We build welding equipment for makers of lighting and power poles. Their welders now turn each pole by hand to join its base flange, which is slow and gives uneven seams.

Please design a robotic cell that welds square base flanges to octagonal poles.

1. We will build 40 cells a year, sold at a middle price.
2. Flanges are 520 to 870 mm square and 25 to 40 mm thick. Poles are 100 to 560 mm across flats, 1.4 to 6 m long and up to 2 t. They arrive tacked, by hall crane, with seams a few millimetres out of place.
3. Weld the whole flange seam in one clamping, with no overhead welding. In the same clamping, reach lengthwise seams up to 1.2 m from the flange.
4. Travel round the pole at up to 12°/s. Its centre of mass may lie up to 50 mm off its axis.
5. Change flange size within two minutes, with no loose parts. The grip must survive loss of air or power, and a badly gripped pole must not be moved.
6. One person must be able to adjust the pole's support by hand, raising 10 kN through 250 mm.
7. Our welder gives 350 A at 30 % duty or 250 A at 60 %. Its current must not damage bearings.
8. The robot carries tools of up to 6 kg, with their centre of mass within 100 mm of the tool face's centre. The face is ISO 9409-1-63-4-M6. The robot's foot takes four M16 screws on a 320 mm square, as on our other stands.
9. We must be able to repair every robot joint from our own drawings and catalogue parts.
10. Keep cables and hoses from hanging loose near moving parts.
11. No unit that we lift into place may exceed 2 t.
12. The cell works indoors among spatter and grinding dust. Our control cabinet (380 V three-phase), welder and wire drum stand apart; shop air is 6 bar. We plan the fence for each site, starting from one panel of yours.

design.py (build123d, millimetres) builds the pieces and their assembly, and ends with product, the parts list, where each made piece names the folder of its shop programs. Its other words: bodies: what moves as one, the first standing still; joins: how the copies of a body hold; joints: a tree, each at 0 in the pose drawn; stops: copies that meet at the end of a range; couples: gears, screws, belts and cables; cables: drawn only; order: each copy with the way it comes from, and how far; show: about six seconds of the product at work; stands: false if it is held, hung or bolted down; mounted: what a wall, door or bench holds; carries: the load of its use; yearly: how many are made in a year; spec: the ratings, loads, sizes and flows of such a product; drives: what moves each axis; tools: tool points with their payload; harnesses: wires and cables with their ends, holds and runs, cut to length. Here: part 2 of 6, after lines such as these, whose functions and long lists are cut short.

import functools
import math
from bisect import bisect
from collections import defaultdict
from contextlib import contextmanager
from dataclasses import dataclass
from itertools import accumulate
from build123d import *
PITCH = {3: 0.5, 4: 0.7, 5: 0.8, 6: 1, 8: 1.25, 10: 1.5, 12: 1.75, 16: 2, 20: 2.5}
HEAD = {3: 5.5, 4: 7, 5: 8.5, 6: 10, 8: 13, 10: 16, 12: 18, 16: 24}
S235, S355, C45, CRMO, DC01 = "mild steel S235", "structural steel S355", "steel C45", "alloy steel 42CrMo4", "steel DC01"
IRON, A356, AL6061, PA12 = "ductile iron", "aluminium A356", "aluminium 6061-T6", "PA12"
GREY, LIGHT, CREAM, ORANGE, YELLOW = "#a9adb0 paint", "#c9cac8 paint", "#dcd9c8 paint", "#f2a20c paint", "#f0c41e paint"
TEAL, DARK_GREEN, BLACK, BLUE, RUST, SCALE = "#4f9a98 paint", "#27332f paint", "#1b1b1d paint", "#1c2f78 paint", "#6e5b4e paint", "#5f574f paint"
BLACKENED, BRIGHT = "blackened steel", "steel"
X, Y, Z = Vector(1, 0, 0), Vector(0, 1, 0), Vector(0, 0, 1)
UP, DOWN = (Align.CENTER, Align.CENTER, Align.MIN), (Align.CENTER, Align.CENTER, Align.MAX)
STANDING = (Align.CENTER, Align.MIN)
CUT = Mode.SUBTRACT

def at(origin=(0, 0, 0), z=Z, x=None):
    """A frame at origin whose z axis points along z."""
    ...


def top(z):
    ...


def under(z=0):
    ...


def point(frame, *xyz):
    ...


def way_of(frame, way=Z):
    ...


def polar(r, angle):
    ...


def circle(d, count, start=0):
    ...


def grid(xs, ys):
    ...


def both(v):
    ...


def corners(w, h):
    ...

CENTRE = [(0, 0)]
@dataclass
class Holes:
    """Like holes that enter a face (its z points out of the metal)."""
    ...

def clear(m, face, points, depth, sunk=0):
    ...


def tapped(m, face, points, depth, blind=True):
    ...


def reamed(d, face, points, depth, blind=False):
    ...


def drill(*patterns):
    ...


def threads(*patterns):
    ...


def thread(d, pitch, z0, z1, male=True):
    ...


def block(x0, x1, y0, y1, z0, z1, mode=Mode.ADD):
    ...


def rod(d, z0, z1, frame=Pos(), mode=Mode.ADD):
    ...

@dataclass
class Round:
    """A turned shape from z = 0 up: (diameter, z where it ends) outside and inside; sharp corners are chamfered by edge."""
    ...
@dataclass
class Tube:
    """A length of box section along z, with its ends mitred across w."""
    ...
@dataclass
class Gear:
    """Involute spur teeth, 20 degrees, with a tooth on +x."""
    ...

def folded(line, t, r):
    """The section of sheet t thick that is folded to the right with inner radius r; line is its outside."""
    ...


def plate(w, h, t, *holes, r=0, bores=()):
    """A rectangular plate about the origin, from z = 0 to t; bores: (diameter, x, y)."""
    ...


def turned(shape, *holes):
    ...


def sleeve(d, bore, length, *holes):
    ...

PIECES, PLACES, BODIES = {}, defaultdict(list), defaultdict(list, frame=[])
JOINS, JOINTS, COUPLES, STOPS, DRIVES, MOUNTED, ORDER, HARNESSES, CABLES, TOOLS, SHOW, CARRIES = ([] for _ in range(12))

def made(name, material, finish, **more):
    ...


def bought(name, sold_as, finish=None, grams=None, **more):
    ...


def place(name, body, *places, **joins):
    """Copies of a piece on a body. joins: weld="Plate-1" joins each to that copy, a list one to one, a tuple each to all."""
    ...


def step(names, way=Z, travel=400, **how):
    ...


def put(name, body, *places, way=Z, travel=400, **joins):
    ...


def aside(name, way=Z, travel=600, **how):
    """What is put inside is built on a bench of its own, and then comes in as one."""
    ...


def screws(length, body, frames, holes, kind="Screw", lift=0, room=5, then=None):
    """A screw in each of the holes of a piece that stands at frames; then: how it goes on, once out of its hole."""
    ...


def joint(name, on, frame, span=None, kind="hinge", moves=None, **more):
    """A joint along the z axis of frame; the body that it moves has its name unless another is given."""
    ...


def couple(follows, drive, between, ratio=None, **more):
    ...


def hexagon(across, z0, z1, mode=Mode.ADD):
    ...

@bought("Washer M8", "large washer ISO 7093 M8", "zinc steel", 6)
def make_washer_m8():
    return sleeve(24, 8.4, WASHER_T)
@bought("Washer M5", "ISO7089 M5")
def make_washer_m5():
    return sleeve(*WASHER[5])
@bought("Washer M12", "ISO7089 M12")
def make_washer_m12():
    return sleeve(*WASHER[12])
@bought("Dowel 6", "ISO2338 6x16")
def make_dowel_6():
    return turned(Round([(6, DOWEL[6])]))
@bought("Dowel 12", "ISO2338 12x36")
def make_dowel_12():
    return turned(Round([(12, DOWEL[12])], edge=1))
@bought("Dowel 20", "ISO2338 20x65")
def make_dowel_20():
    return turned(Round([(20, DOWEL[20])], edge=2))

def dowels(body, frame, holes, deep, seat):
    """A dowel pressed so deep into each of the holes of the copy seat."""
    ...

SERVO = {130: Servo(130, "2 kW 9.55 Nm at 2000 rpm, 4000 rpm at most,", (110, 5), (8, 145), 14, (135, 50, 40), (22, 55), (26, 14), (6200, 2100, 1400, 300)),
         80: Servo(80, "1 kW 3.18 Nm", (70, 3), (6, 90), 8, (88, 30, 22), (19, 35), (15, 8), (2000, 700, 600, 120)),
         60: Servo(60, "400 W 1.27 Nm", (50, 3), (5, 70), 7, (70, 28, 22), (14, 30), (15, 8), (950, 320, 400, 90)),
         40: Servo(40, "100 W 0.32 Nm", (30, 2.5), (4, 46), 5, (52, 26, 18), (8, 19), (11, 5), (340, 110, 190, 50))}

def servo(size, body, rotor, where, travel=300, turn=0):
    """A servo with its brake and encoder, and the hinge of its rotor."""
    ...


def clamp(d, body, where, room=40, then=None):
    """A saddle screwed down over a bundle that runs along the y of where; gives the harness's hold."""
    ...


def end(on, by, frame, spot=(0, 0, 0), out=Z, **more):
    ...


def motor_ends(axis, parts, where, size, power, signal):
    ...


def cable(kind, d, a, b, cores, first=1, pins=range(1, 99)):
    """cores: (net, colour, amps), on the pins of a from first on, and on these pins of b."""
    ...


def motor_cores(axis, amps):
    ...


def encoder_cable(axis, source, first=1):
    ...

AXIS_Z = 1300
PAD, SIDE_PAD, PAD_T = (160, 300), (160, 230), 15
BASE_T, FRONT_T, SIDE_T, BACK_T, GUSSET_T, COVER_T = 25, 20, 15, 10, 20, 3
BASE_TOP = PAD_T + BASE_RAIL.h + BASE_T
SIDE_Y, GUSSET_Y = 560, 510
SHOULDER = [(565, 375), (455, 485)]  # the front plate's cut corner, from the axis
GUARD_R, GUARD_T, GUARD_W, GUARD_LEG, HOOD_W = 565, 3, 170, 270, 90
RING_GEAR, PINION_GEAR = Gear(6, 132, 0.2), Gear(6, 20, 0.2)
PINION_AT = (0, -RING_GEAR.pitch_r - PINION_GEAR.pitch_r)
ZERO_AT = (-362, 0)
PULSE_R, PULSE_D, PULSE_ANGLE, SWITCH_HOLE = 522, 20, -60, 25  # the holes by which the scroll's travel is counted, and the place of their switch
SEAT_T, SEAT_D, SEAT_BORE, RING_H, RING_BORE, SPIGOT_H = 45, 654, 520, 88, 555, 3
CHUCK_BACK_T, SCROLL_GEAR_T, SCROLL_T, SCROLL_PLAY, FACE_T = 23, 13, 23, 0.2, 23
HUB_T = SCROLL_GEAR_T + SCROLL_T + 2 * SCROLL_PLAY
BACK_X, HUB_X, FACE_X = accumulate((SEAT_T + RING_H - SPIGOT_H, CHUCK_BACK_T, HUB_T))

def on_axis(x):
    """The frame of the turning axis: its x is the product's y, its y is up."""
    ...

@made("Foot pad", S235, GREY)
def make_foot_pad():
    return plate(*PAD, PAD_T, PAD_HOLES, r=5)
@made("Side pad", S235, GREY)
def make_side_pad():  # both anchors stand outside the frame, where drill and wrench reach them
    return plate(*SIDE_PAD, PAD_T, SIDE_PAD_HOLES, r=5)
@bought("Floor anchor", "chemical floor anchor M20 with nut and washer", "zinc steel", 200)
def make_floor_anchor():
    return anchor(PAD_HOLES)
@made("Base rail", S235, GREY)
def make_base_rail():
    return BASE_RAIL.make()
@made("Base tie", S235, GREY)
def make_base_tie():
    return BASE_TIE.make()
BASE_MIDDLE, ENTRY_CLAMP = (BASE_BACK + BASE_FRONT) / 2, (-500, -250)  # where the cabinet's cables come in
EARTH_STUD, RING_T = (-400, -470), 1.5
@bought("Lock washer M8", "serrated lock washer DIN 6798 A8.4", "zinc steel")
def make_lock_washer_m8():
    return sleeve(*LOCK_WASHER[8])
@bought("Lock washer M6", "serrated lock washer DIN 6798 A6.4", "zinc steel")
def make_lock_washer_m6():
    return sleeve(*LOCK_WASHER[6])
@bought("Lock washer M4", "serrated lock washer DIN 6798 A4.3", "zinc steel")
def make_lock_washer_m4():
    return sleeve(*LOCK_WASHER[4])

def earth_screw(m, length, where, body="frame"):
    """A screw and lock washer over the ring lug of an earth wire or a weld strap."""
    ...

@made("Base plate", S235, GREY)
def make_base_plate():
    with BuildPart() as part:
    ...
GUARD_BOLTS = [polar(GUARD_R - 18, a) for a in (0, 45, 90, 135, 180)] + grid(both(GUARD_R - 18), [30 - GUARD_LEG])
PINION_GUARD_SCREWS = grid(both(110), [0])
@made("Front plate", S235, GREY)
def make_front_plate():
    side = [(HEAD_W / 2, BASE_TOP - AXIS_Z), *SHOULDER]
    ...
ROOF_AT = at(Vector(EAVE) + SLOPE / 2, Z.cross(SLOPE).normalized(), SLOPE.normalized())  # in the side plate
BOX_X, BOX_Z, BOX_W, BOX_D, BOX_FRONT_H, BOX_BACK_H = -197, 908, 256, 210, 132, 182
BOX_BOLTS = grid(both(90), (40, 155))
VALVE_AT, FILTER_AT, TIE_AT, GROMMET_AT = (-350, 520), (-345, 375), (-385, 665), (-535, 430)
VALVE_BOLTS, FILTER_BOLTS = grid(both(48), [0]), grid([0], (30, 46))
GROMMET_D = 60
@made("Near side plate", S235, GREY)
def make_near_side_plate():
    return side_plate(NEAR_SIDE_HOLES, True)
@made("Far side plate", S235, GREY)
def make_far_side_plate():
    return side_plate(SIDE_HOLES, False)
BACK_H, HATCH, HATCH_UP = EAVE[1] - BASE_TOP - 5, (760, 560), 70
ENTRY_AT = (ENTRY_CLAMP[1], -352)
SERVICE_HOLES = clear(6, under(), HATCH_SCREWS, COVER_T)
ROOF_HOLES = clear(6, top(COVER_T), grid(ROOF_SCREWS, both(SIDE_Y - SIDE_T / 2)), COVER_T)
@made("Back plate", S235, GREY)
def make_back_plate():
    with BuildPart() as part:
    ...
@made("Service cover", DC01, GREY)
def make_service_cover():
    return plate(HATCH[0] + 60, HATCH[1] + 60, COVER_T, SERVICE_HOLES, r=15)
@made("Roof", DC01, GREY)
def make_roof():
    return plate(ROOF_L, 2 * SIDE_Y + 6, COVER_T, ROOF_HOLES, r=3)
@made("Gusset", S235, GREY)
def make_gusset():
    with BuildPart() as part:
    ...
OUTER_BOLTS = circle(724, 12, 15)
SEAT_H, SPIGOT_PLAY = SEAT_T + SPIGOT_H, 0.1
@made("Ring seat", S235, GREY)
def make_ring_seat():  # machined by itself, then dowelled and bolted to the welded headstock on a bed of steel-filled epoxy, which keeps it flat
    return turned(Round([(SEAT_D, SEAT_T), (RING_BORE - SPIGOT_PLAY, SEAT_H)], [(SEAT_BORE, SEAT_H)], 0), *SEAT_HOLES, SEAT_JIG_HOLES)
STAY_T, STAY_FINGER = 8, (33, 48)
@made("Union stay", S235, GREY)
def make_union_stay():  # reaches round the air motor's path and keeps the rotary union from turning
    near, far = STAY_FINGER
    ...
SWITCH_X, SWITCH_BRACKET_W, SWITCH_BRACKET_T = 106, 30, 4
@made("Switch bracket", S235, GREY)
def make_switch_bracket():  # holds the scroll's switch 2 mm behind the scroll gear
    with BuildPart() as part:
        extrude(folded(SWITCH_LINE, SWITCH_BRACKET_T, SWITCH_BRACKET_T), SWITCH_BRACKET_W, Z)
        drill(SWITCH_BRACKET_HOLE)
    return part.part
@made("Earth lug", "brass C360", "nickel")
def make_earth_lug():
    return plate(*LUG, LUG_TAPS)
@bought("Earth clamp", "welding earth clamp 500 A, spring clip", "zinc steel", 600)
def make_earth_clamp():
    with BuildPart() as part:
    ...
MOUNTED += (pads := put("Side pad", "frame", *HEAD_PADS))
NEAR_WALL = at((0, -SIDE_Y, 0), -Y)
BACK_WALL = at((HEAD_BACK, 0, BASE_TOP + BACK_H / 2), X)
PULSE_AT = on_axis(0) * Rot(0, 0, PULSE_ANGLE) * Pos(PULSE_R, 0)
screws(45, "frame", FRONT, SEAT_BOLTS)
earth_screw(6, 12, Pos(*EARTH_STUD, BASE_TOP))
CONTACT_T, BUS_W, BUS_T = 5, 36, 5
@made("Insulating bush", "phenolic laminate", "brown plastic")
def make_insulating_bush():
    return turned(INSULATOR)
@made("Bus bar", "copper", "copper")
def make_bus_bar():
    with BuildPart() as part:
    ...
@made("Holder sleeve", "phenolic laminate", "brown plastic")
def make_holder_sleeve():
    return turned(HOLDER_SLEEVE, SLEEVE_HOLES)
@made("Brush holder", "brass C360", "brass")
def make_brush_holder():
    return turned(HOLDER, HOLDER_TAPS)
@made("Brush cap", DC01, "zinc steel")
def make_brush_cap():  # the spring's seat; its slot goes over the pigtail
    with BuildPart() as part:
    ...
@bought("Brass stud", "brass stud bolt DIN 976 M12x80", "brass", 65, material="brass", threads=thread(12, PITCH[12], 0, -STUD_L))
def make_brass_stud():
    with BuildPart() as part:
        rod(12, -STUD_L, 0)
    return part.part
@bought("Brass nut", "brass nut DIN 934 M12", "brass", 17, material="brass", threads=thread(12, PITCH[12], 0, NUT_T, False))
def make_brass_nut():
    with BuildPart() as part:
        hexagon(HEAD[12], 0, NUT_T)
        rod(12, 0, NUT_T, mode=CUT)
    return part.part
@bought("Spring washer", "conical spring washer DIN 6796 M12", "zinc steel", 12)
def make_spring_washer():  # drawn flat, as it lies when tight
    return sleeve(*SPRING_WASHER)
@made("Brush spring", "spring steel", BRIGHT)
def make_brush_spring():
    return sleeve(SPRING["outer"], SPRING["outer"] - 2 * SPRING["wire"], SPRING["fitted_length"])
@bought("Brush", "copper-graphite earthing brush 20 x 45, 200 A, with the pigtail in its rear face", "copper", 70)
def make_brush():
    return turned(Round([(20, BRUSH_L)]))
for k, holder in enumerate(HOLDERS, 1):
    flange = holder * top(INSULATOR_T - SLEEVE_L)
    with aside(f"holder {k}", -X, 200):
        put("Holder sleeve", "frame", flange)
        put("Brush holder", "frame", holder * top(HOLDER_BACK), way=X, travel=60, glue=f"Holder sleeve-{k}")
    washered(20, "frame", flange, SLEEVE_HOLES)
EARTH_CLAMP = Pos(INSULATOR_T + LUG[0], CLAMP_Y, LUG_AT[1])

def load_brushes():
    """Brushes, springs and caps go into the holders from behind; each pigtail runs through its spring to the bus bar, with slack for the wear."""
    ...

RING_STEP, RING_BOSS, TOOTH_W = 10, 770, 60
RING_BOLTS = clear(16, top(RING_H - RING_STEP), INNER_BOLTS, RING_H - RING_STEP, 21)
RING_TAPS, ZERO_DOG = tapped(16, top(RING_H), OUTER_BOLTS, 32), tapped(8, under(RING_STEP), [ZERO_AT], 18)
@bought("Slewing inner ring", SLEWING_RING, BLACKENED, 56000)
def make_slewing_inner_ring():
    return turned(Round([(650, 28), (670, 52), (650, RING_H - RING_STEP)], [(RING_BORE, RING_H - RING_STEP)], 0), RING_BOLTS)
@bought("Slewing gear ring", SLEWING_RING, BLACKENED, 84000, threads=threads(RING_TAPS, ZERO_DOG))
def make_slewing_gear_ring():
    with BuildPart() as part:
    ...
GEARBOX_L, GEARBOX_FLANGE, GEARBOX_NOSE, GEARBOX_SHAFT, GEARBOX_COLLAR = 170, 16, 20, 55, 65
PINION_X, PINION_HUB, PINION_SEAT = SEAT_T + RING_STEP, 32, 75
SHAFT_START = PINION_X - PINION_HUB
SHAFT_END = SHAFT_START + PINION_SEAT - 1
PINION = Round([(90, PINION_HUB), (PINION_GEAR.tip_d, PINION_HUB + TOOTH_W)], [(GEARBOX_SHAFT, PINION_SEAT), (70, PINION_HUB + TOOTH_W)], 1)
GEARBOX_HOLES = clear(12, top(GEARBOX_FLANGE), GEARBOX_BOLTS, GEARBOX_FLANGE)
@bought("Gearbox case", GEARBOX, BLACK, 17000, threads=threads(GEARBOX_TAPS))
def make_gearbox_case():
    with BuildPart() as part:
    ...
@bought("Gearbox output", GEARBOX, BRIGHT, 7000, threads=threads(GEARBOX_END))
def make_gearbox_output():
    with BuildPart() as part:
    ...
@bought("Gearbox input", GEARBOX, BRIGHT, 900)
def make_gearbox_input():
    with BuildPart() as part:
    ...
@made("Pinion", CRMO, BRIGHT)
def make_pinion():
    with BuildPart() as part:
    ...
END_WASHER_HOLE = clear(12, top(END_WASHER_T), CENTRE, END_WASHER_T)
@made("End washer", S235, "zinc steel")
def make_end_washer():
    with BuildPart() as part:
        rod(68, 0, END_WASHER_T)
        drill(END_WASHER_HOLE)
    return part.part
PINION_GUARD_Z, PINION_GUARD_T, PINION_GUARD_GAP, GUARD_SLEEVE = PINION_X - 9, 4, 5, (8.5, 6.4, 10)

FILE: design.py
PINION_GUARD_HOLES = clear(6, top(PINION_GUARD_Z + PINION_GUARD_T), PINION_GUARD_SCREWS, PINION_GUARD_Z + PINION_GUARD_T, 40)


@made("Pinion guard", PA12, "black plastic")
def make_pinion_guard():
    inner, lip = PINION_GEAR.tip_d / 2 + PINION_GUARD_GAP, PINION_X + TOOTH_W + 2
    axis = Pos(0, -PINION_AT[1])
    with BuildPart() as part:
        for r, z0, z1, mode in ((inner + PINION_GUARD_T, PINION_GUARD_Z, lip + PINION_GUARD_T, Mode.ADD), (inner, PINION_GUARD_Z + PINION_GUARD_T, lip, CUT), (PINION.outer[0][0] / 2 + 3, 0, lip, CUT)):
            rod(2 * r, z0, z1, mode=mode)
            block(-r, r, 0, 80, z0, z1, mode)
        rod(RING_GEAR.tip_d + 2 * PINION_GUARD_GAP, 0, 2 * lip, axis, CUT)
        rod(CHUCK_BACK_D + 2 * PINION_GUARD_GAP, lip - 3, 2 * lip, axis, CUT)
        for half in (Rot(), Rot(0, 0, 180)):
            with Locations(half):
                block(97, 123, -14, 14, 0, PINION_GUARD_Z + PINION_GUARD_T)
                block(inner + 2, 100, -14, 14, 30, PINION_GUARD_Z + 14)
        drill(PINION_GUARD_HOLES, Holes(top(GUARD_SLEEVE[2]), PINION_GUARD_SCREWS, GUARD_SLEEVE[0] + 0.2, GUARD_SLEEVE[2]))
    return part.part


@bought("Guard sleeve", "steel compression limiter 6.4 x 8.5 x 10", "zinc steel", material="steel")
def make_guard_sleeve():
    return sleeve(*GUARD_SLEEVE)


ZERO_ENDS = (-32, SEAT_T)
PROXIMITY_SWITCH = {"sold_as": "inductive proximity switch M12x1, range 4 mm, 24 V PNP, with M12 plug", "finish": "chrome", "grams": 45, "threads": thread(12, 1, ZERO_ENDS[0], 0)}
THIN_NUT = {"sold_as": "thin nut M12x1", "finish": "chrome", "grams": 4, "threads": thread(12, 1, 0, 4, False)}


@bought("Zero switch", **PROXIMITY_SWITCH)
@bought("Scroll switch", **PROXIMITY_SWITCH)
def make_proximity_switch():
    with BuildPart() as part:
        rod(12, *ZERO_ENDS)
        hexagon(17, 0, 4)
    return part.part


@bought("Zero switch nut", **THIN_NUT)
@bought("Scroll switch nut", **THIN_NUT)
def make_thin_nut():
    with BuildPart() as part:
        hexagon(17, 0, 4)
        rod(12, 0, 4, mode=CUT)
    return part.part


SCROLL_SWITCH = PULSE_AT * top(SWITCH_X)
GEARBOX_AT, ZERO_SWITCH = on_axis(0) * Pos(*PINION_AT), on_axis(0) * Pos(*ZERO_AT)
pinion_at = GEARBOX_AT * Rot(0, 0, 180 / PINION_GEAR.teeth)
CHUCK_MOTOR = GEARBOX_AT * top(-GEARBOX_L) * Rot(0, 0, -90)
step(place("Gearbox case", "frame", GEARBOX_AT) + place("Gearbox output", "pinion", pinion_at) + place("Gearbox input", "chuck rotor", GEARBOX_AT * Rot(0, 0, -90)), X)
screws(35, "frame", GEARBOX_AT, GEARBOX_HOLES)
put("Zero switch", "frame", ZERO_SWITCH, way=X)
put("Zero switch nut", "frame", ZERO_SWITCH * under(-FRONT_T), way=-X, travel=700)
put("Scroll switch", "frame", SCROLL_SWITCH, way=X)
step(place("Scroll switch nut", "frame", SCROLL_SWITCH * under(-SWITCH_BRACKET_T)), path=[[-40, 0, 0], way_of(PULSE_AT, X * 200)])
with aside("slewing ring", X):
    step(place("Slewing inner ring", "frame", on_axis(SEAT_T)) + place("Slewing gear ring", "chuck", on_axis(SEAT_T)))
    screws(16, "chuck", on_axis(SEAT_T), ZERO_DOG)
screws(80, "frame", on_axis(SEAT_T), RING_BOLTS)
put("Pinion", "pinion", pinion_at * top(SHAFT_START), way=X)
put("End washer", "pinion", pinion_at * top(SHAFT_END + 1), way=X)
screws(25, "pinion", pinion_at * top(SHAFT_END + 1), END_WASHER_HOLE)
step(place("Pinion guard", "frame", GEARBOX_AT), path=[[0, 0, -160], [400, 0, 0]])
put("Guard sleeve", "frame", *[GEARBOX_AT * Pos(x, y) for x, y in PINION_GUARD_SCREWS], way=X)
screws(20, "frame", GEARBOX_AT, PINION_GUARD_HOLES)
CHUCK_SERVO = servo(130, "frame", "chuck rotor", CHUCK_MOTOR, 600)
screws(30, "frame", CHUCK_MOTOR, SERVO[130].holes)
joint("chuck", "frame", on_axis(SEAT_T))
joint("pinion", "frame", GEARBOX_AT)
couple("pinion", "chuck", ["Pinion-1", "Slewing gear ring-1"], -RING_GEAR.teeth / PINION_GEAR.teeth)
couple("chuck rotor", "pinion", ["Gearbox input-1", "Gearbox output-1"], 150, unit=True)
DRIVES.append({"joint": "chuck", "by": CHUCK_SERVO[:2], "rated": 3000, "peak": 6000, "speed": 12, "brake": True})  # the drive limits the motor to what the gearbox bears and, by the flange's width, to less than the jaws hold

# ---------------------------------------------------------------- guard
GUARD_HOLES = clear(6, top(GUARD_T), GUARD_BOLTS, GUARD_T)
HOOD_LINE = [(-GUARD_R - GUARD_T, -GUARD_LEG), *[(-x - GUARD_T, y) for x, y in SHOULDER], (-295, SHOULDER[1][1])]  # outside of the hood, whose side runs down the band's near leg
HOOD_TIP = 30


def arch(outer, inner):
    """A half ring on two straight legs."""
    with BuildSketch() as shape:
        with BuildLine():
            for r in (outer, inner):
                CenterArc((0, 0), r, 0, 180)
            for side in both(1):
                Polyline((side * outer, 0), (side * outer, -GUARD_LEG), (side * inner, -GUARD_LEG), (side * inner, 0))
        make_face()
    return shape.sketch


@made("Guard flange", DC01, ORANGE)
def make_guard_flange():
    with BuildPart() as part:
        extrude(arch(GUARD_R - GUARD_T, GUARD_R - 33), GUARD_T, Z)
        drill(GUARD_HOLES)
    return part.part


@made("Guard band", DC01, ORANGE)
def make_guard_band():
    with BuildPart() as part:
        extrude(arch(GUARD_R, GUARD_R - GUARD_T), GUARD_W, Z)
    return part.part


@made("Guard hood", DC01, ORANGE)
def make_guard_hood():
    with BuildPart() as part:
        extrude(folded(HOOD_LINE, GUARD_T, GUARD_T), HOOD_W - GUARD_T, Z)
    return part.part


@made("Hood face", DC01, ORANGE)
def make_hood_face():
    with BuildPart() as part:
        with BuildSketch():
            Polygon(*HOOD_LINE[:0:-1], (HOOD_LINE[0][0], HOOD_TIP), (HOOD_LINE[-1][0], HOOD_TIP), align=None)
            Circle(GUARD_R, mode=CUT)
        extrude(amount=GUARD_T)
    return part.part


EYE_T = 8


@made("Lifting eye", S235, ORANGE)
def make_lifting_eye():
    with BuildPart() as part:
        with BuildSketch():
            Rectangle(30, 20, align=STANDING)
            with Locations((0, 28)):
                Circle(21)
                Circle(11, mode=CUT)
        extrude(amount=EYE_T)
    return part.part


with aside("guard", X):
    put("Guard band", "frame", on_axis(0))
    put("Guard flange", "frame", on_axis(0), way=-X, weld="Guard band-1")
    put("Guard hood", "frame", on_axis(0), way=-X, weld="Guard band-1")
    put("Hood face", "frame", on_axis(HOOD_W - GUARD_T), way=X, weld=("Guard band-1", "Guard hood-1"))
    put("Lifting eye", "frame", at((95, EYE_T / 2, AXIS_Z + GUARD_R), -Y), weld="Guard band-1")
screws(16, "frame", on_axis(0), GUARD_HOLES)

# ---------------------------------------------------------------- four-jaw scroll chuck
CHUCK_D, HUB_D, HUB_BORE, CHUCK_BACK_D = 1090, 850, 680, 960
SCROLL_BORE = HUB_D + 0.2
SCROLL_PITCH, SCROLL_STARTS, RIB_W, RIB_H, RIB_R0, RIB_ARC, RIB_ARCS = 16, 4, 7, 5, 436, 30, 19
SCROLL_LEAD = SCROLL_PITCH * SCROLL_STARTS
FLANGE_W, FLANGE_T, FLANGE_X = 870, 30, 240
JAW_IN, JAW_OUT, JAW_W, JAW_FOOT_W, JAW_FOOT_T, JAW_TOOTH = 300, 759, 50, 62, 10, 8.4
JAW_H, JAW_PLAY, JAW_OPEN, JAW_CLOSE = FLANGE_X - FACE_X, 0.1, 15, 200
TOOTH_H = RIB_H - 0.2
TOP_JAW = (178, 56, 22)
SERRATIONS, SERRATION_PITCH, SERRATION_DEPTH = 5, 4, 1.7  # 90 degree grooves across the gripping end
TOP_JAW_SCREWS = (-64, 16, 64)
TOP_JAW_R = (FLANGE_W + TOP_JAW[0]) / 2
QUARTERS = [Rot(0, 0, a) for a in range(0, 360, 90)]
TIE_SCREWS = [polar(402, a + b) for a in range(0, 360, 90) for b in (12, 78)]  # they keep the chuck together on the bench
# An air motor rides on the chuck's back and turns the scroll through two gears, so the jaws move while the chuck and the work stand still.
# It stalls at 750 Nm, which is 2475 Nm at the scroll and 8.7 kN at each jaw; the 1.2 degree spiral locks itself if the air fails.
# The hardened teeth of the top jaws bite the flange's edge: at a grip factor of 0.35 they hold 12 kN along the axis and 5.3 kNm of tilt.
SCROLL_GEAR, IDLER_GEAR, MOTOR_GEAR, GEAR_T, GEAR_UP, DRIVE_ANGLE = Gear(6, 144, 0.3), Gear(6, 20, 0.3), Gear(6, 40, 0.3), 12, 0.6, 30
IDLER_R = SCROLL_GEAR.pitch_r - IDLER_GEAR.pitch_r
DRIVE_SIDE = Rot(0, 0, DRIVE_ANGLE)
IDLER_AT, AIR_MOTOR_AT = DRIVE_SIDE * Pos(IDLER_R, 0), DRIVE_SIDE * Pos(IDLER_R - IDLER_GEAR.pitch_r - MOTOR_GEAR.pitch_r, 0)
IDLER_ROOM = (IDLER_GEAR.tip_d + 4, GEAR_T + 2 * GEAR_UP)
CHUCK_DOWELS = circle(2 * IDLER_R, 2, DRIVE_ANGLE)  # they centre back, hub and faceplate on each other, and the idler runs on the first
AIR_MOTOR_D, AIR_MOTOR_PILOT = 110, 40
AIR_MOTOR_SEAT = AIR_MOTOR_D + SPIGOT_PLAY
AIR_MOTOR_HOLES, UNION_HOLES = clear(6, under(-10), circle(130, 8, 22.5), 10), clear(6, under(-10), corners(36, 64), 10)
AIR_MOTOR_TAPS = tapped(8, top(CHUCK_BACK_T + GEAR_UP), circle(63, 8), 16)
CONTACT_SCREWS = circle(860, 12, 15)
CONTACT_HOLES = clear(6, under(), CONTACT_SCREWS, CONTACT_T)
BACK_TIES = clear(8, under(), TIE_SCREWS, CHUCK_BACK_T)
BACK_GROOVE = (RING_BOSS + SPIGOT_PLAY, 646, SPIGOT_H)  # centres the chuck on the slewing ring
CHUCK_BACK_HOLES = [clear(16, top(CHUCK_BACK_T), OUTER_BOLTS, CHUCK_BACK_T), BACK_TIES, tapped(6, under(), CONTACT_SCREWS, 12), reamed(20, top(CHUCK_BACK_T), CHUCK_DOWELS, CHUCK_BACK_T),
                    tapped(6, AIR_MOTOR_AT * under(), AIR_MOTOR_HOLES.points, 13), tapped(6, DRIVE_SIDE * under(), UNION_HOLES.points, 13)]
HUB_HOLES = [clear(16, top(HUB_T), OUTER_BOLTS, HUB_T), clear(8, top(HUB_T), TIE_SCREWS, HUB_T), reamed(20, top(HUB_T), CHUCK_DOWELS, HUB_T)]
FACE_BOLTS = clear(16, top(FACE_T), OUTER_BOLTS, FACE_T, 14)
FACE_DOWELS = reamed(20, under(), [(x, -y) for x, y in CHUCK_DOWELS], 14, True)
NIPPLE_TAPS = tapped(6, top(FACE_T), circle(HUB_D + 6, 2, 135), FACE_T, False)  # grease for the spiral and the scroll's bore
STRAP_JAWS, STRAP_AT = (2, 3), (185, 195)  # one jaw of each opposite pair
STRAP_TAPS = [tapped(8, QUARTERS[n - 1] * Pos(*STRAP_AT) * under(), CENTRE, 14) for n in STRAP_JAWS]
FACE_HOLES = [FACE_BOLTS, FACE_DOWELS, NIPPLE_TAPS, *STRAP_TAPS, tapped(8, under(), TIE_SCREWS, FACE_T, False)]
JAW_STOP = tapped(8, under(-TOOTH_H), [(HUB_BORE / 2 - JAW_OPEN - HEAD[8] / 2, 0)], 16)
JAW_TAPS = tapped(12, Pos(TOP_JAW_R, 0, JAW_H), grid((*TOP_JAW_SCREWS, 162, 212), [0]), 22)
TOP_JAW_HOLES = clear(12, top(TOP_JAW[2]), grid(TOP_JAW_SCREWS, [0]), TOP_JAW[2], 13)
SCROLL_SCREW_RING = 990
SCROLL_GEAR_HOLES = [clear(6, under(), circle(SCROLL_SCREW_RING, 12, 15), SCROLL_GEAR_T), reamed(6, under(), circle(SCROLL_SCREW_RING, 2), SCROLL_GEAR_T)]
PULSE_HOLES = Holes(top(SCROLL_GEAR_T), circle(2 * PULSE_R, SCROLL_LEAD), PULSE_D, SCROLL_GEAR_T)  # one for each millimetre that the jaws move
SCROLL_HOLES = [tapped(6, under(), SCROLL_GEAR_HOLES[0].points, 10), reamed(6, under(), SCROLL_GEAR_HOLES[1].points, 10, True)]
HUB_WAY = (JAW_FOOT_W + 4, RIB_H + 3)  # width and depth of the way for a jaw's teeth


@made("Contact ring", "copper", "copper")
def make_contact_ring():
    return sleeve(952, 836, CONTACT_T, CONTACT_HOLES)


@made("Chuck back", S235, BRIGHT)
def make_chuck_back():
    groove = sleeve(*BACK_GROOVE)
    with BuildPart() as part:
        rod(CHUCK_BACK_D, 0, CHUCK_BACK_T)
        add(groove, mode=CUT)
        rod(AIR_MOTOR_SEAT, 0, CHUCK_BACK_T, AIR_MOTOR_AT, CUT)
        drill(*CHUCK_BACK_HOLES)
    return part.part


@made("Chuck hub", S355, BRIGHT)
def make_chuck_hub():
    with BuildPart() as part:
        add(sleeve(HUB_D, HUB_BORE, HUB_T, *HUB_HOLES))
        with Locations(*[q * top(HUB_T) for q in QUARTERS[:2]]):
            Box(CHUCK_D, *HUB_WAY, align=DOWN, mode=CUT)
        rod(IDLER_ROOM[0], 0, IDLER_ROOM[1], IDLER_AT, CUT)
    return part.part


def spiral(shift=0, arcs=range(RIB_ARCS)):
    """One start of the scroll as tangent arcs (centre, radius, first angle), shift outside the middle of its rib."""
    rise = SCROLL_LEAD * RIB_ARC / 360
    eye = rise / 2 / math.sin(math.radians(RIB_ARC / 2))
    return [(polar(eye, k * RIB_ARC + 90), RIB_R0 + k * rise + shift, (k - 0.5) * RIB_ARC) for k in arcs]


@made("Scroll", C45, DARK_GREEN)
def make_scroll():  # left soft, so that it stays round: one hardened tooth alone presses a rib with about 180 MPa
    with BuildSketch() as rib:
        with BuildLine():
            inner, outer = ([CenterArc(*arc, RIB_ARC) for arc in spiral(shift)] for shift in both(RIB_W / 2))
            Line(inner[0] @ 0, outer[0] @ 0)
            Line(inner[-1] @ 1, outer[-1] @ 1)
        make_face()
    with BuildPart() as part:
        add(sleeve(CHUCK_D, SCROLL_BORE, SCROLL_T - RIB_H, *SCROLL_HOLES))
        for quarter in QUARTERS:
            extrude(top(SCROLL_T - RIB_H) * quarter * rib.sketch, RIB_H, Z)
    return part.part


@made("Scroll gear", C45, DARK_GREEN)
def make_scroll_gear():
    with BuildPart() as part:
        rod(CHUCK_D, 0, SCROLL_GEAR_T)
        drill(*SCROLL_GEAR_HOLES, PULSE_HOLES)
        extrude(SCROLL_GEAR.laser_sketch(inside=True), SCROLL_GEAR_T, Z, mode=CUT)
    return part.part


IDLER_BORE, IDLER_BUSH_L = 23, 10
MOTOR_GEAR_HOLES = clear(8, top(GEAR_T), AIR_MOTOR_TAPS.points, GEAR_T)


@made("Idler gear", CRMO, BRIGHT)
def make_idler_gear():
    with BuildPart() as part:
        extrude(IDLER_GEAR.laser_sketch(), GEAR_T, Z)
        rod(IDLER_BORE, 0, GEAR_T, mode=CUT)
    return part.part


@bought("Idler bush", "PTFE-lined plain bush ISO 3547 20x23x10", "bronze", 8)
def make_idler_bush():
    return sleeve(IDLER_BORE + 0.04, 20.06, IDLER_BUSH_L)


@made("Motor gear", CRMO, BRIGHT)
def make_motor_gear():
    with BuildPart() as part:
        extrude(MOTOR_GEAR.laser_sketch(), GEAR_T, Z)
        rod(AIR_MOTOR_PILOT + 0.3, 0, GEAR_T, mode=CUT)
        drill(MOTOR_GEAR_HOLES)
    return part.part


AIR_MOTOR = "reversible air vane motor 0.3 kW with planetary gearbox 300:1 and output flange, 750 Nm at stall on 6 bar"
UNION = "two-passage rotary union for air, 10 bar, with flange and push-in fittings"
AIR_MOTOR_PORTS, UNION_OUTLETS, UNION_INLETS = ([(x, y, z) for y in both(12)] for x, z in ((-58, -108), (38, -26), (0, -156)))


@bought("Air motor case", AIR_MOTOR, BLACK, 7500)
def make_air_motor_case():
    with BuildPart() as part:
        rod(145, -10, 0)
        rod(AIR_MOTOR_D, -90, 10)
        rod(84, -175, -90)
        for port in AIR_MOTOR_PORTS:
            rod(14, 0, 25, at(port, X))
        rod(80.1, -40.1, 10, mode=CUT)
        rod(94.1, -30.1, -14.9, mode=CUT)
        drill(AIR_MOTOR_HOLES)
    return part.part


@bought("Air motor output", AIR_MOTOR, BRIGHT, 2000, threads=threads(AIR_MOTOR_TAPS))
def make_air_motor_output():
    with BuildPart() as part:
        rod(80, -40, CHUCK_BACK_T + GEAR_UP)
        rod(94, -30, -15)
        rod(AIR_MOTOR_PILOT, 0, CHUCK_BACK_T + 8)
        drill(AIR_MOTOR_TAPS)
    return part.part


@bought("Union rotor", UNION, BRIGHT, 1200)
def make_union_rotor():
    with BuildPart() as part:
        rod(90, -10, 0)
        rod(48, -42, -10)
        rod(30, -120, -42)
        rod(40, -130, -120)
        for port in UNION_OUTLETS:
            rod(14, -25, 0, at(port, X))
        drill(UNION_HOLES)
    return part.part


@bought("Union housing", UNION, "aluminium", 600)
def make_union_housing():
    with BuildPart() as part:
        block(-STAY_FINGER[1], 0, -12, 12, -140, -120)
        block(-STAY_FINGER[1], 0, *both(STAY_T / 2 + 0.2), -140, -120, CUT)
        rod(60, -140, -42.1)
        for port in UNION_INLETS:
            rod(14, 0, 16, Pos(port))
        rod(30.1, -120, -42, mode=CUT)
        rod(40.1, -130.1, -119.9, mode=CUT)
    return part.part


@bought("Grease nipple", "grease nipple DIN 71412 A M6", "zinc steel", 3, threads=thread(6, PITCH[6], 0, -5.5))
def make_grease_nipple():
    with BuildPart() as part:
        revolve(Round([(4.5, 6), (6.5, 10)], edge=1).sketch(), Axis.Z)
        hexagon(7, 0, 3)
        rod(6, -5.5, 0)
    return part.part


SLOT_END, SLOT_CORNER = JAW_IN - JAW_CLOSE, 9


def jaw_way(width, start):
    with BuildSketch() as shape:
        with PolarLocations(start + CHUCK_D / 2, 4):
            RectangleRounded(CHUCK_D, width, SLOT_CORNER)
    return shape.sketch


@made("Faceplate", S355, TEAL)
def make_faceplate():
    with BuildPart() as part:
        rod(CHUCK_D, 0, FACE_T)
        extrude(jaw_way(JAW_W + 2 * JAW_PLAY, SLOT_END), FACE_T, mode=CUT)
        extrude(jaw_way(JAW_FOOT_W + 1, SLOT_END - 6), JAW_FOOT_T + JAW_PLAY, mode=CUT)
        drill(*FACE_HOLES)
    return part.part


JAW_GAPS = [RIB_R0 + k * SCROLL_PITCH for k in range(-2, 20)]
FLANK_R = (420, 560)  # a tooth's outer flank is rounder than any rib and its inner flank flatter, so both bear in the middle


def gap_flanks():
    """Start, middle and end of the two arcs across a jaw that bound a tooth gap."""
    (_, eye), _, _ = spiral()[0]
    return [[(x - r + math.sqrt(r * r - (y - eye) ** 2), y) for y in (-JAW_FOOT_W / 2 - 8, 0, JAW_FOOT_W / 2 + 8)] for x, r in zip(both((SCROLL_PITCH - JAW_TOOTH) / 2), FLANK_R)]


@made("Jaw bar", C45, BLACKENED)
def make_jaw_bar():
    with BuildSketch() as gap:
        with BuildLine():
            inner, outer = (ThreePointArc(*flank) for flank in gap_flanks())
            Line(inner @ 0, outer @ 0)
            Line(inner @ 1, outer @ 1)
        make_face()
    with BuildPart() as part:
        block(JAW_IN, JAW_OUT, -JAW_W / 2, JAW_W / 2, JAW_FOOT_T, JAW_H)
        chamfer(part.edges().filter_by(Axis.Z), SLOT_CORNER)
        block(JAW_IN, JAW_OUT, -JAW_FOOT_W / 2, JAW_FOOT_W / 2, -TOOTH_H, JAW_FOOT_T)
        with BuildSketch():
            with Locations(*grid(JAW_GAPS, [0])):
                add(gap.sketch)
        extrude(amount=TOOTH_H, dir=-Z, mode=CUT)
        drill(JAW_STOP, JAW_TAPS)
    return part.part


@made("Top jaw", C45, "zinc steel")
def make_top_jaw():
    length, width, height = TOP_JAW
    with BuildPart() as part:
        add(plate(*TOP_JAW, TOP_JAW_HOLES, r=2))
        with BuildSketch(Plane.XZ):
            with Locations((-length / 2, height / 2)), GridLocations(0, SERRATION_PITCH, 1, SERRATIONS):
                RegularPolygon(SERRATION_DEPTH, 4)
        extrude(amount=width / 2, both=True, mode=CUT)
    return part.part


def lead(name, after, kind, d, a, b, *way, **more):
    """A harness of one cable or hose; way: its length and the points that it is led through."""
    HARNESSES.append({"name": name, "after": after, "ends": {"a": a, "b": b}, "runs": [["a", *way, "b"]], "cables": [{"kind": kind, "d": d, "from": "a", "to": "b", **more}]})


HOSE_BORE = {8: 5.5, 12: 8}  # PU tube for 10 bar


def hose(name, colour, d, *rest, after="Box grommet-1"):
    lead(name, after, f"{colour} PU hose {d}x{HOSE_BORE[d]}", d, *rest)


def weld_strap(n, jaw):
    """Bridges the sliding ways of a jaw, in a loop behind the faceplate."""
    stop, fixed = jaw * JAW_STOP.places()[0], jaw * Pos(*STRAP_AT) * under()
    first, last = earth_screw(8, 12, stop, f"jaw {n}"), earth_screw(8, 12, fixed, "chuck")
    lug = lambda screw, face, angle: end(screw, "ring M8", face, out=Vector(polar(1, -angle)), row=way_of(face))
    HARNESSES.append({"name": f"Weld strap {n}", "after": last, "ends": {"jaw": lug(first, stop, 140), "face": lug(last, fixed, 180)},
                      "runs": [["jaw", 380, point(jaw, 190, 55, -16), point(jaw, 115, 125, -16), "face"]], "wires": [["WELD_RETURN", "jaw.1", "face.1", "50 mm2 silicone black", 97]]})


jaws = [on_axis(FACE_X) * quarter for quarter in QUARTERS]
CHUCK_BACK, SCROLL_BACK = on_axis(BACK_X), on_axis(HUB_X + SCROLL_PLAY)
UNION_AT, AIR_LINES = CHUCK_BACK * DRIVE_SIDE, (("shut", "blue"), ("open", "grey"))
idler_at, gear_at = on_axis(HUB_X + GEAR_UP) * IDLER_AT, on_axis(HUB_X + GEAR_UP) * AIR_MOTOR_AT * Rot(0, 0, 180 / MOTOR_GEAR.teeth)
with aside("chuck", X):
    put("Faceplate", "chuck", on_axis(FACE_X))
    put("Grease nipple", "chuck", *[on_axis(FACE_X) * hole for hole in NIPPLE_TAPS.places()], way=X, travel=20)
    dowels("chuck", on_axis(FACE_X), FACE_DOWELS, 12, "Faceplate-1")
    for n, jaw in enumerate(jaws, 1):
        put("Jaw bar", f"jaw {n}", jaw, way=-X)
        weld_strap(n, jaw) if n in STRAP_JAWS else screws(12, f"jaw {n}", jaw, JAW_STOP)
        put("Top jaw", f"jaw {n}", jaw * Pos(TOP_JAW_R, 0, JAW_H), way=X)
        screws(25, f"jaw {n}", jaw * Pos(TOP_JAW_R, 0, JAW_H), TOP_JAW_HOLES)
        joint(f"jaw {n}", "chuck", jaw * at((RIB_R0, 0, JAW_FOOT_T), X), (-JAW_CLOSE, JAW_OPEN), "slide")
        couple(f"jaw {n}", "scroll", [f"Jaw bar-{n}", "Scroll-1"], -SCROLL_LEAD / 360)
    put("Chuck hub", "chuck", on_axis(HUB_X), way=-X)
    with aside("scroll", -X):
        put("Scroll", "scroll", SCROLL_BACK * top(SCROLL_GEAR_T))
        dowels("scroll", SCROLL_BACK * top(SCROLL_GEAR_T), SCROLL_HOLES[1], 8, "Scroll-1")
        put("Scroll gear", "scroll", SCROLL_BACK, way=-X, travel=40)
        screws(20, "scroll", SCROLL_BACK, SCROLL_GEAR_HOLES[0])
    with aside("idler", -X, 60):
        put("Idler gear", "idler", idler_at)
        put("Idler bush", "idler", idler_at * top((GEAR_T - IDLER_BUSH_L) / 2), way=X, travel=30, press="Idler gear-1")
    with aside("chuck back", -X):
        put("Chuck back", "chuck", CHUCK_BACK)
        put("Contact ring", "chuck", CHUCK_BACK * top(-CONTACT_T), way=-X)
        screws(14, "chuck", CHUCK_BACK * top(-CONTACT_T), CONTACT_HOLES, "Button screw")
        step(place("Air motor case", "chuck", CHUCK_BACK * AIR_MOTOR_AT) + place("Air motor output", "air motor", gear_at * top(-CHUCK_BACK_T - GEAR_UP)), -X, 60)
        screws(20, "chuck", CHUCK_BACK * AIR_MOTOR_AT, AIR_MOTOR_HOLES)
        put("Motor gear", "air motor", gear_at, way=X, travel=30)
        screws(25, "air motor", gear_at, MOTOR_GEAR_HOLES)
        step(place("Union rotor", "chuck", UNION_AT) + place("Union housing", "frame", CHUCK_BACK), -X, 60)
        screws(20, "chuck", UNION_AT, UNION_HOLES)
    screws(80, "chuck", CHUCK_BACK, BACK_TIES)
    for (line, colour), outlet, port in zip(AIR_LINES, UNION_OUTLETS, AIR_MOTOR_PORTS):
        hose(f"Motor {line}", colour, 8, end("Union rotor-1", "fitting", UNION_AT, outlet, X), end("Air motor case-1", "fitting", CHUCK_BACK * AIR_MOTOR_AT, port, -X), 135, after="Screw M8x80-1")
screws(90, "chuck", on_axis(FACE_X), FACE_BOLTS)
load_brushes()
SCROLL_RANGE = [360 * travel / SCROLL_LEAD for travel in (-JAW_OPEN, JAW_CLOSE)]
joint("scroll", "chuck", on_axis(HUB_X), SCROLL_RANGE)
joint("idler", "chuck", idler_at)
joint("air motor", "chuck", gear_at)
couple("idler", "scroll", ["Idler gear-1", "Scroll gear-1"], SCROLL_GEAR.teeth / IDLER_GEAR.teeth)
couple("air motor", "idler", ["Motor gear-1", "Idler gear-1"], -IDLER_GEAR.teeth / MOTOR_GEAR.teeth)
DRIVES.append({"joint": "scroll", "by": ["Air motor case-1", "Air motor output-1"], "rated": 1237, "peak": 2475, "speed": 12})
STOPS += [{"joint": "scroll", "at": SCROLL_RANGE[0], "between": ["Screw M8x12-1", "Chuck hub-1"]}, {"joint": "scroll", "at": SCROLL_RANGE[1], "between": ["Jaw bar-1", "Faceplate-1"]}]

# ---------------------------------------------------------------- button box and air set
BOX_T, BOX_SIDE_T = 2, 8
BOX = at((BOX_X, -SIDE_Y, BOX_Z), X)  # its x points at the wall, its y up
BOX_SLOPE = Vector(BOX_D, BOX_BACK_H - BOX_FRONT_H)
TROUGH_LINE = [(0, BOX_BACK_H - 1), (0, 0), (-BOX_D, 0), (-BOX_D, BOX_FRONT_H)]
TROUGH_L = BOX_W - 2 * BOX_SIDE_T
LID_AT = at(Vector(-BOX_D, BOX_FRONT_H) + BOX_SLOPE / 2, Z.cross(BOX_SLOPE).normalized(), Z)
LID_SCREWS = both(85)
BOX_GLAND = (-50, 0, 35)
TROUGH_HOLES = clear(6, at((-BOX_T, 0, TROUGH_L / 2), -X, Z), BOX_BOLTS, BOX_T)
TROUGH_GLAND = Holes(at(BOX_GLAND, -Y), CENTRE, 32, BOX_T)
BOX_SIDE_HOLES = tapped(4, top(BOX_SIDE_T / 2) * LID_AT, grid([0], LID_SCREWS), 10)
LID_HOLES = clear(4, top(BOX_T), grid(both((BOX_W - BOX_SIDE_T) / 2), LID_SCREWS), BOX_T)
SELECTORS, STOP_BUTTON = [(-70, -30), (0, -30), (-70, 50), (30, 50)], (75, -30)


@made("Box trough", DC01, CREAM)
def make_box_trough():
    with BuildPart() as part:
        extrude(folded(TROUGH_LINE, BOX_T, BOX_T), TROUGH_L, Z)
        drill(TROUGH_HOLES, TROUGH_GLAND)
    return part.part


@made("Box side", S235, CREAM)
def make_box_side():
    with BuildPart() as part:
        with BuildSketch() as outline:
            Polygon((-BOX_D, 0), (0, 0), (0, BOX_BACK_H), (-BOX_D, BOX_FRONT_H), align=None)
            fillet(outline.vertices().group_by(Axis.Y)[0], 2 * BOX_T)
        extrude(amount=BOX_SIDE_T)
        drill(BOX_SIDE_HOLES)
    return part.part


@made("Box lid", DC01, CREAM)
def make_box_lid():  # 22.5 holes for switches to IEC 60947-5-1
    return plate(BOX_W, 214, BOX_T, LID_HOLES, r=3, bores=[(22.5, x, y) for x, y in (*SELECTORS, STOP_BUTTON)])


SWITCH_DEPTH = 45
SWITCH_THREAD = thread(22, 1, 0, -SWITCH_DEPTH)


def panel_switch():
    with BuildPart() as part:
        rod(22, -SWITCH_DEPTH, 0)
        rod(30, 0, 8)
    return part.part


@bought("Selector switch", "22 mm spring-return selector switch 24 V 2 A", "black plastic", 40, threads=SWITCH_THREAD)
def make_selector_switch():
    with BuildPart() as part:
        add(panel_switch())
        block(-4, 4, -18, 18, 8, 22)
    return part.part


@bought("Stop button", "22 mm emergency stop button, two NC contacts 24 V 2 A", "#c0281e plastic", 60, threads=SWITCH_THREAD)
def make_stop_button():
    with BuildPart() as part:
        rod(40, 16, 30)
        fillet(part.edges().sort_by(Axis.Z)[-1], 8)
        rod(20, 8, 16)
        add(panel_switch())
    return part.part


@bought("Switch nut", "ring nut M22x1 of a panel switch", "black plastic", 3, threads=thread(22, 1, 0, 6, False))
def make_switch_nut():
    return sleeve(30, 22, 6)


VALVE_HOLES, FILTER_HOLES = clear(6, top(8), VALVE_BOLTS, 8), clear(6, top(4), FILTER_BOLTS, 4)
VALVE_A, VALVE_B, VALVE_P, VALVE_COIL = (-52, 14, 45), (-52, -14, 45), (52, -18, 30), (-20, 100, 40)
GRIP_SWITCH_AT, GRIP_SWITCH_L = at((27, 32, 40), Y), 52
GRIP_SWITCH_TAP = tapped(10, GRIP_SWITCH_AT, CENTRE, 12)
FILTER_IN, FILTER_OUT = (-62, 0, 34), (62, 0, 34)


@bought("Solenoid valve", "5/3 solenoid valve G1/4, two coils 24 V 3 W at one end, on a sub-base with push-in fittings", "aluminium", 520, threads=threads(GRIP_SWITCH_TAP))
def make_solenoid_valve():
    with BuildPart() as part:
        block(-56, 56, -30, 30, 0, 8)
        block(-38, 38, -32, 32, 8, 62)
        for x, y, z in (VALVE_A, VALVE_B, VALVE_P):
            rod(14, -16, 0, at((x, y, z), X * math.copysign(1, x)))
        drill(VALVE_HOLES, GRIP_SWITCH_TAP)
    return part.part


@bought("Pressure switch", "pressure switch 1 to 10 bar, 24 V 2 A", "black plastic", 45, threads=thread(10, PITCH[10], 0, -9))
def make_pressure_switch():  # in the line that shuts the jaws
    with BuildPart() as part:
        rod(10, -9, 0)
        hexagon(17, 0, 10)
        rod(20, 10, GRIP_SWITCH_L)
    return part.part

@bought("Valve coil", PIECES["Solenoid valve"]["bought"], "black plastic", 120)
def make_valve_coil():
    with BuildPart() as part:
        block(-38, 16, 32, 68, 14, 58)
        block(-36, 0, 68, VALVE_COIL[1], 22, 66)
    return part.part


@bought("Filter regulator", "filter-regulator and lubricator G1/4, 10 bar, with bracket and gauge", "#b9b6ac plastic", 700)
def make_filter_regulator():
    with BuildPart() as part:
        block(-32, 32, -10, 55, 0, 4)
        block(-48, 48, -20, 20, 4, 56)
        for x, knob in zip(both(24), (50, 32)):
            rod(38, 0, 100, at((x, 0, 34), -Y))
            rod(24, 0, knob, at((x, 0, 40), Y))
        rod(14, FILTER_IN[0], FILTER_OUT[0], at((0, 0, FILTER_IN[2]), X))
        rod(36, 56, 70, Pos(-24, 0))
        drill(FILTER_HOLES)
    return part.part


def grommet(hole, bore, wall):
    return turned(Round([(hole + 8, 3), (hole, 3 + wall), (hole + 8, 6 + wall)], [(bore, 6 + wall)], 1))


TROUGH, LID = BOX * top(-TROUGH_L / 2), BOX * LID_AT
VALVE, FILTER = NEAR_WALL * Pos(*VALVE_AT), NEAR_WALL * Pos(*FILTER_AT)
with aside("button box", -Y):
    put("Box trough", "frame", TROUGH)
    put("Box side", "frame", *[BOX * top(z) for z in (-BOX_W / 2, TROUGH_L / 2)], weld="Box trough-1")
screws(16, "frame", TROUGH, TROUGH_HOLES)
put("Filter regulator", "frame", FILTER, way=-Y)
screws(16, "frame", FILTER, FILTER_HOLES)
step(place("Solenoid valve", "frame", VALVE) + place("Valve coil", "frame", VALVE), -Y)
screws(20, "frame", VALVE, VALVE_HOLES)
put("Pressure switch", "frame", VALVE * GRIP_SWITCH_AT, travel=100)


@bought("Side grommet", "rubber grommet for a 60 mm hole in 15 mm plate", "black rubber", material="rubber")
def make_side_grommet():
    return grommet(GROMMET_D, 48, SIDE_T)


@bought("Entry grommet", "rubber grommet for a 60 mm hole in 10 mm plate", "black rubber", material="rubber")
def make_entry_grommet():
    return grommet(GROMMET_D, 48, BACK_T)


@bought("Switch grommet", "rubber grommet for a 25 mm hole in 20 mm plate", "black rubber", material="rubber")
def make_switch_grommet():
    return grommet(SWITCH_HOLE, 17, FRONT_T)


@bought("Box grommet", "rubber grommet for a 32 mm hole in 2 mm sheet", "black rubber", material="rubber")
def make_box_grommet():
    return grommet(TROUGH_GLAND.d, 16, BOX_T)


for name, where, wall in (("Side grommet", NEAR_WALL * Pos(*GROMMET_AT), "Near side plate-1"), ("Entry grommet", BACK_WALL * Pos(*ENTRY_AT) * under(), "Back plate-1"),
                          ("Switch grommet", PULSE_AT * under(-FRONT_T), "Front plate-1"), ("Box grommet", TROUGH * TROUGH_GLAND.face, "Box trough-1")):
    put(name, "frame", where * under(3), way=way_of(where), travel=40, snap=wall)

# The controller, the welder and the wire drum stand apart and are left out: the cables end behind the headstock and at the arm's panel.
# Rails: 3 x 220 V from the cabinet's 8 kVA transformer to seven servo drives (chuck, J1, J2: 9 A, 27 peak; J3: 4.5 A; J4: 2.5 A; J5, J6: 1 A);
#   24 V 10 A, split by electronic breakers: 1 A to each of the seven brakes, 4 A to the feeder (0.5 mm2), 1 A to the tracker (0.14 mm2), 1 A to buttons, valve and the three switches (0.25 mm2);
#   5 V 2 A from the drives to the encoders, behind the board's 1.1 A resettable fuse, and a 3.6 V cell as their backup;
#   weld current from the welder to the feeder and torch, and back through the three brushes: 350 A at 30 %, or 250 A at 60 % for a flange's five-minute seam; both heat as 194 A without end.
# Each rail has its breaker in the cabinet; headstock and arm each have an earth screw, and each motor an earth core.
# The stop button's two contacts open the safety relay, which ends the arc, takes torque off all seven drives, vents the air motor and drops the brakes.
# The site's gate switch does the same but leaves the jaws their air: with the gate open they move only while their switch is held, and each new hold reverses them.
# This switch and the enabling switch are delivered loose and left out here, so they must be ordered besides the pieces listed.
# All four selectors spring back, so the cabinet must latch run and weld.
# The chuck turns only once the jaws have stalled on the work: the line that shuts them has 5 bar, the scroll's switch has seen no hole pass for a second,
#   and the holes counted from the open stop put the jaws within 2 mm of the programmed flange. A scroll that still runs, is jammed or lies on its stop gives no release.
#   While the chuck turns, the holes must keep step with its encoder, or it is braked; the jaws open only while it is braked.
SWITCH_NETS = {"run": ("+24V", "RUN"), "turn": ("+24V", "TURN"), "jaws": ("+24V", "JAWS"), "weld": ("+24V", "WELD"), "stop": ("STOP_A", "STOP_A_BACK", "STOP_B", "STOP_B_BACK")}
switch_pins = [(net, f"{switch}.{pin}") for switch, nets in SWITCH_NETS.items() for pin, net in enumerate(nets, 1)]
switches = zip(SWITCH_NETS, [f"Selector switch-{k}" for k in (1, 2, 3, 4)] + ["Stop button-1"], (*SELECTORS, STOP_BUTTON))
GLAND = TROUGH * TROUGH_GLAND.face


def through_side(du, dv):
    return [point(NEAR_WALL, GROMMET_AT[0] + du, GROMMET_AT[1] + dv, out) for out in (-45, 25)]


HARNESSES.append({
    "name": "Headstock", "after": "Box grommet-1",
    "ends": {"cabinet": end(None, "open", Pos(-950, ENTRY_CLAMP[1], 20), out=X, pitch=0.5), **motor_ends("Chuck", CHUCK_SERVO, CHUCK_MOTOR, 130, "M23 6", "M23 9"),
             "zero": end("Zero switch-1", "M12 4", ZERO_SWITCH, (0, 0, ZERO_ENDS[0]), -Z), "coil": end("Valve coil-1", "screw", VALVE, VALVE_COIL, Y),
             "grip": end("Pressure switch-1", "screw", VALVE * GRIP_SWITCH_AT, (0, 0, GRIP_SWITCH_L)), "scroll": end("Scroll switch-1", "M12 4", SCROLL_SWITCH, (0, 0, ZERO_ENDS[0]), -Z, keyed="by label"),
             "earth": end("Screw M6x12-1", "ring M6", Pos(*EARTH_STUD, BASE_TOP), out=X, row=[0, 0, 1]), "box": {"by": "strip", "at": point(GLAND, 0, 0, -25), "along": [0, 0, 1]},
             **{name: end(copy, "ferrule", LID, (x, y, BOX_T - SWITCH_DEPTH), -Z, pitch=4) for name, copy, (x, y) in switches}},
    "holds": {"entry": clamp(20, "frame", Pos(*ENTRY_CLAMP, BASE_TOP) * QUARTERS[1]), "side": clamp(14, "frame", NEAR_WALL * Pos(*TIE_AT))},
    "runs": [{"via": ["cabinet", 545, point(BACK_WALL, *ENTRY_AT, -60), point(BACK_WALL, *ENTRY_AT, 5), "entry"], "cover": "sleeve"},
             *[["entry", length, name] for name, length in (("Chuck power", 680), ("Chuck encoder", 680), ("zero", 1360), ("earth", 335))], ["entry", 1120, point(PULSE_AT, 0, 0, -60), "scroll"],
             ["entry", 800, *through_side(0, 12), point(NEAR_WALL, -440, 530, 50), "side"], ["side", 205, point(NEAR_WALL, -365, 730, 30), "coil"],
             ["side", 235, point(NEAR_WALL, -345, 730, 30), "grip"], ["side", 315, point(GLAND, 0, 0, 40), "box"],
             *[{"via": ["box", length, name], "cover": "ties"} for name, length in zip(SWITCH_NETS, (150, 180, 140, 200, 240))]],
    "wires": [["PE", "cabinet.1", "earth.1", "6 mm2 green-yellow"],
              *[[net, f"box.{k}", pin, "0.5 mm2 blue", 0.1] for k, (net, pin) in enumerate(switch_pins, 1)]],
    "cables": [cable("6x1.5 screened cable", 10, "cabinet", "Chuck power", motor_cores("Chuck", 9), 4), encoder_cable("Chuck", "cabinet", 10),
               cable("3x0.25 cable", 4.5, "cabinet", "zero", [("+24V", "brown", 0.1), ("ZERO", "black", 0.1), ("0V", "blue", 0.1)], 17, (1, 4, 3)),  # IEC 60947-5-2
               cable("3x0.5 cable", 5.2, "cabinet", "coil", [("JAWS_SHUT", "brown", 0.2), ("JAWS_OPEN", "black", 0.2), ("0V", "blue", 0.2)], 20),
               cable("2x0.25 cable", 4, "cabinet", "grip", [("+24V", "brown", 0.1), ("GRIP", "black", 0.1)], 23),
               cable("12x0.5 cable", 9, "cabinet", "box", [(net, "blue", 0.1) for net, _ in switch_pins], 25),
               cable("3x0.25 cable", 4.5, "cabinet", "scroll", [("+24V", "brown", 0.1), ("SCROLL", "black", 0.1), ("0V", "blue", 0.1)], 37, (1, 4, 3))]})
hose("Air supply", "black", 12, end(None, "open", NEAR_WALL, (-420, 8, 200), -X), end("Filter regulator-1", "fitting", FILTER, FILTER_IN, -X), 540, point(NEAR_WALL, -520, 200, 70))
hose("Valve feed", "blue", 8, end("Filter regulator-1", "fitting", FILTER, FILTER_OUT, X), end("Solenoid valve-1", "fitting", VALVE, VALVE_P, X), 175, point(FILTER, 100, 65, 32))
for (line, colour), inlet, port, du in zip(AIR_LINES, UNION_INLETS, (VALVE_A, VALVE_B), both(8)):
    hose(f"Jaws {line}", colour, 8, end("Union housing-1", "fitting", CHUCK_BACK, inlet, -Z), end("Solenoid valve-1", "fitting", VALVE, port, -X), 1520, [-260, -110 + 2 * du, 1130], *through_side(du, -8))
lead("Earth lead", "Box grommet-1", "rubber welding cable 120 mm2", 22, end("Earth clamp-1", "screw", EARTH_CLAMP, (10, 0, -26), -Z), end(None, "open", Pos(-260, 1500, 12), out=-Y), 1330, [-200, 1200, 170], amps=194)

with aside("lid", way_of(LID), 100):
    put("Box lid", "frame", LID)
    put("Selector switch", "frame", *[LID * Pos(x, y, BOX_T) for x, y in SELECTORS], way=way_of(LID))
    put("Stop button", "frame", LID * Pos(*STOP_BUTTON, BOX_T), way=way_of(LID))
    put("Switch nut", "frame", *[LID * Pos(x, y) * under() for x, y in (*SELECTORS, STOP_BUTTON)], way=way_of(LID, -Z))
screws(10, "frame", LID, LID_HOLES, "Button screw")
ROOF, SERVICE_COVER = at(z=-Y) * ROOF_AT, BACK_WALL * Pos(0, HATCH_UP, -COVER_T)
put("Roof", "frame", ROOF, way=way_of(ROOF))
screws(14, "frame", ROOF, ROOF_HOLES, "Button screw")
put("Service cover", "frame", SERVICE_COVER, way=-X)
screws(14, "frame", SERVICE_COVER, SERVICE_HOLES, "Button screw")

# ================================================================ TRACK
GAUGE, TRACK_X = 980, 270
BEAM = Tube(120, 120, 5, 6000)
TRACK_TIE = Tube(150, 120, 5, GAUGE - BEAM.w)
BEAM_TOP = PAD_T + BEAM.h
TIES, TRACK_PADS, CHAIRS = range(1535, 6200, 1400), range(700, 6200, 1330), range(1000, 6200, 860)
CHAIR, CLIP_Y = (90, 190, 12), 68
RAIL_X, RAIL_L, RAIL_H, RAIL_HEAD = 900, 5340, 94, 51  # light rail, 22 kg/m
RAIL_Z = BEAM_TOP + CHAIR[2]
END_STOP, BUFFER_L, BUFFER_UP = (90, 180, 20), 30, 58
BUFFER_TAP = tapped(10, top(END_STOP[2]), [(0, BUFFER_UP)], END_STOP[2], False)
CHAIR_HOLES = tapped(12, top(CHAIR[2]), grid([0], both(CLIP_Y)), CHAIR[2], False)
CLIP_H = 18
CLIP_HOLE = clear(12, top(CLIP_H), CENTRE, CLIP_H)


@made("Track beam", S235, GREY)
def make_track_beam():
    return BEAM.make()


@made("Track tie", S235, GREY)
def make_track_tie():
    return TRACK_TIE.make()


@made("Rail chair", S235, GREY)
def make_rail_chair():
    return plate(*CHAIR, CHAIR_HOLES, r=3)


@made("End stop", S235, BLACK)
def make_end_stop():
    return plate(*END_STOP, BUFFER_TAP)


@bought("Buffer", "rubber buffer 50 x 30 with stud M10", "black rubber", 110, threads=thread(10, PITCH[10], 0, -END_STOP[2]))
def make_buffer():
    with BuildPart() as part:
        rod(50, 0, BUFFER_L)
        rod(10, -END_STOP[2], 0)
    return part.part


@bought("Rail", f"light rail 22 kg/m, {RAIL_L} long", BLACK, 118000, material="steel")
def make_rail():
    half = [(47, 0), (47, 8), (32, 8), (5.5, 18), (5.5, 66), (RAIL_HEAD / 2, 72), (RAIL_HEAD / 2, RAIL_H - 4), (RAIL_HEAD / 2 - 5, RAIL_H)]
    with BuildPart() as part:
        with BuildSketch():
            Polygon(*half, *[(-x, y) for x, y in half[::-1]], align=None)
        extrude(amount=RAIL_L)
    return part.part


@bought("Rail clip", "forged rail clip for 22 kg/m rail, M12", GREY, 380, material="steel")
def make_rail_clip():
    with BuildPart() as part:
        with BuildSketch(Plane.YZ):
            Polygon((-21, 0), (22, 0), (22, CLIP_H), (-26, CLIP_H), (-34, 14), (-34, 8), (-21, 8), align=None)
        extrude(amount=25, both=True)
        drill(CLIP_HOLE)
    return part.part


SIDES = both(GAUGE / 2)
track_pads = [Pos(x, y, 0) for x, y in grid(TRACK_PADS, SIDES)]
MOUNTED += (pads := put("Foot pad", "frame", *track_pads))
BEAMS = put("Track beam", "frame", *[at((TRACK_X, y, PAD_T + BEAM.h / 2), X) for y in SIDES])
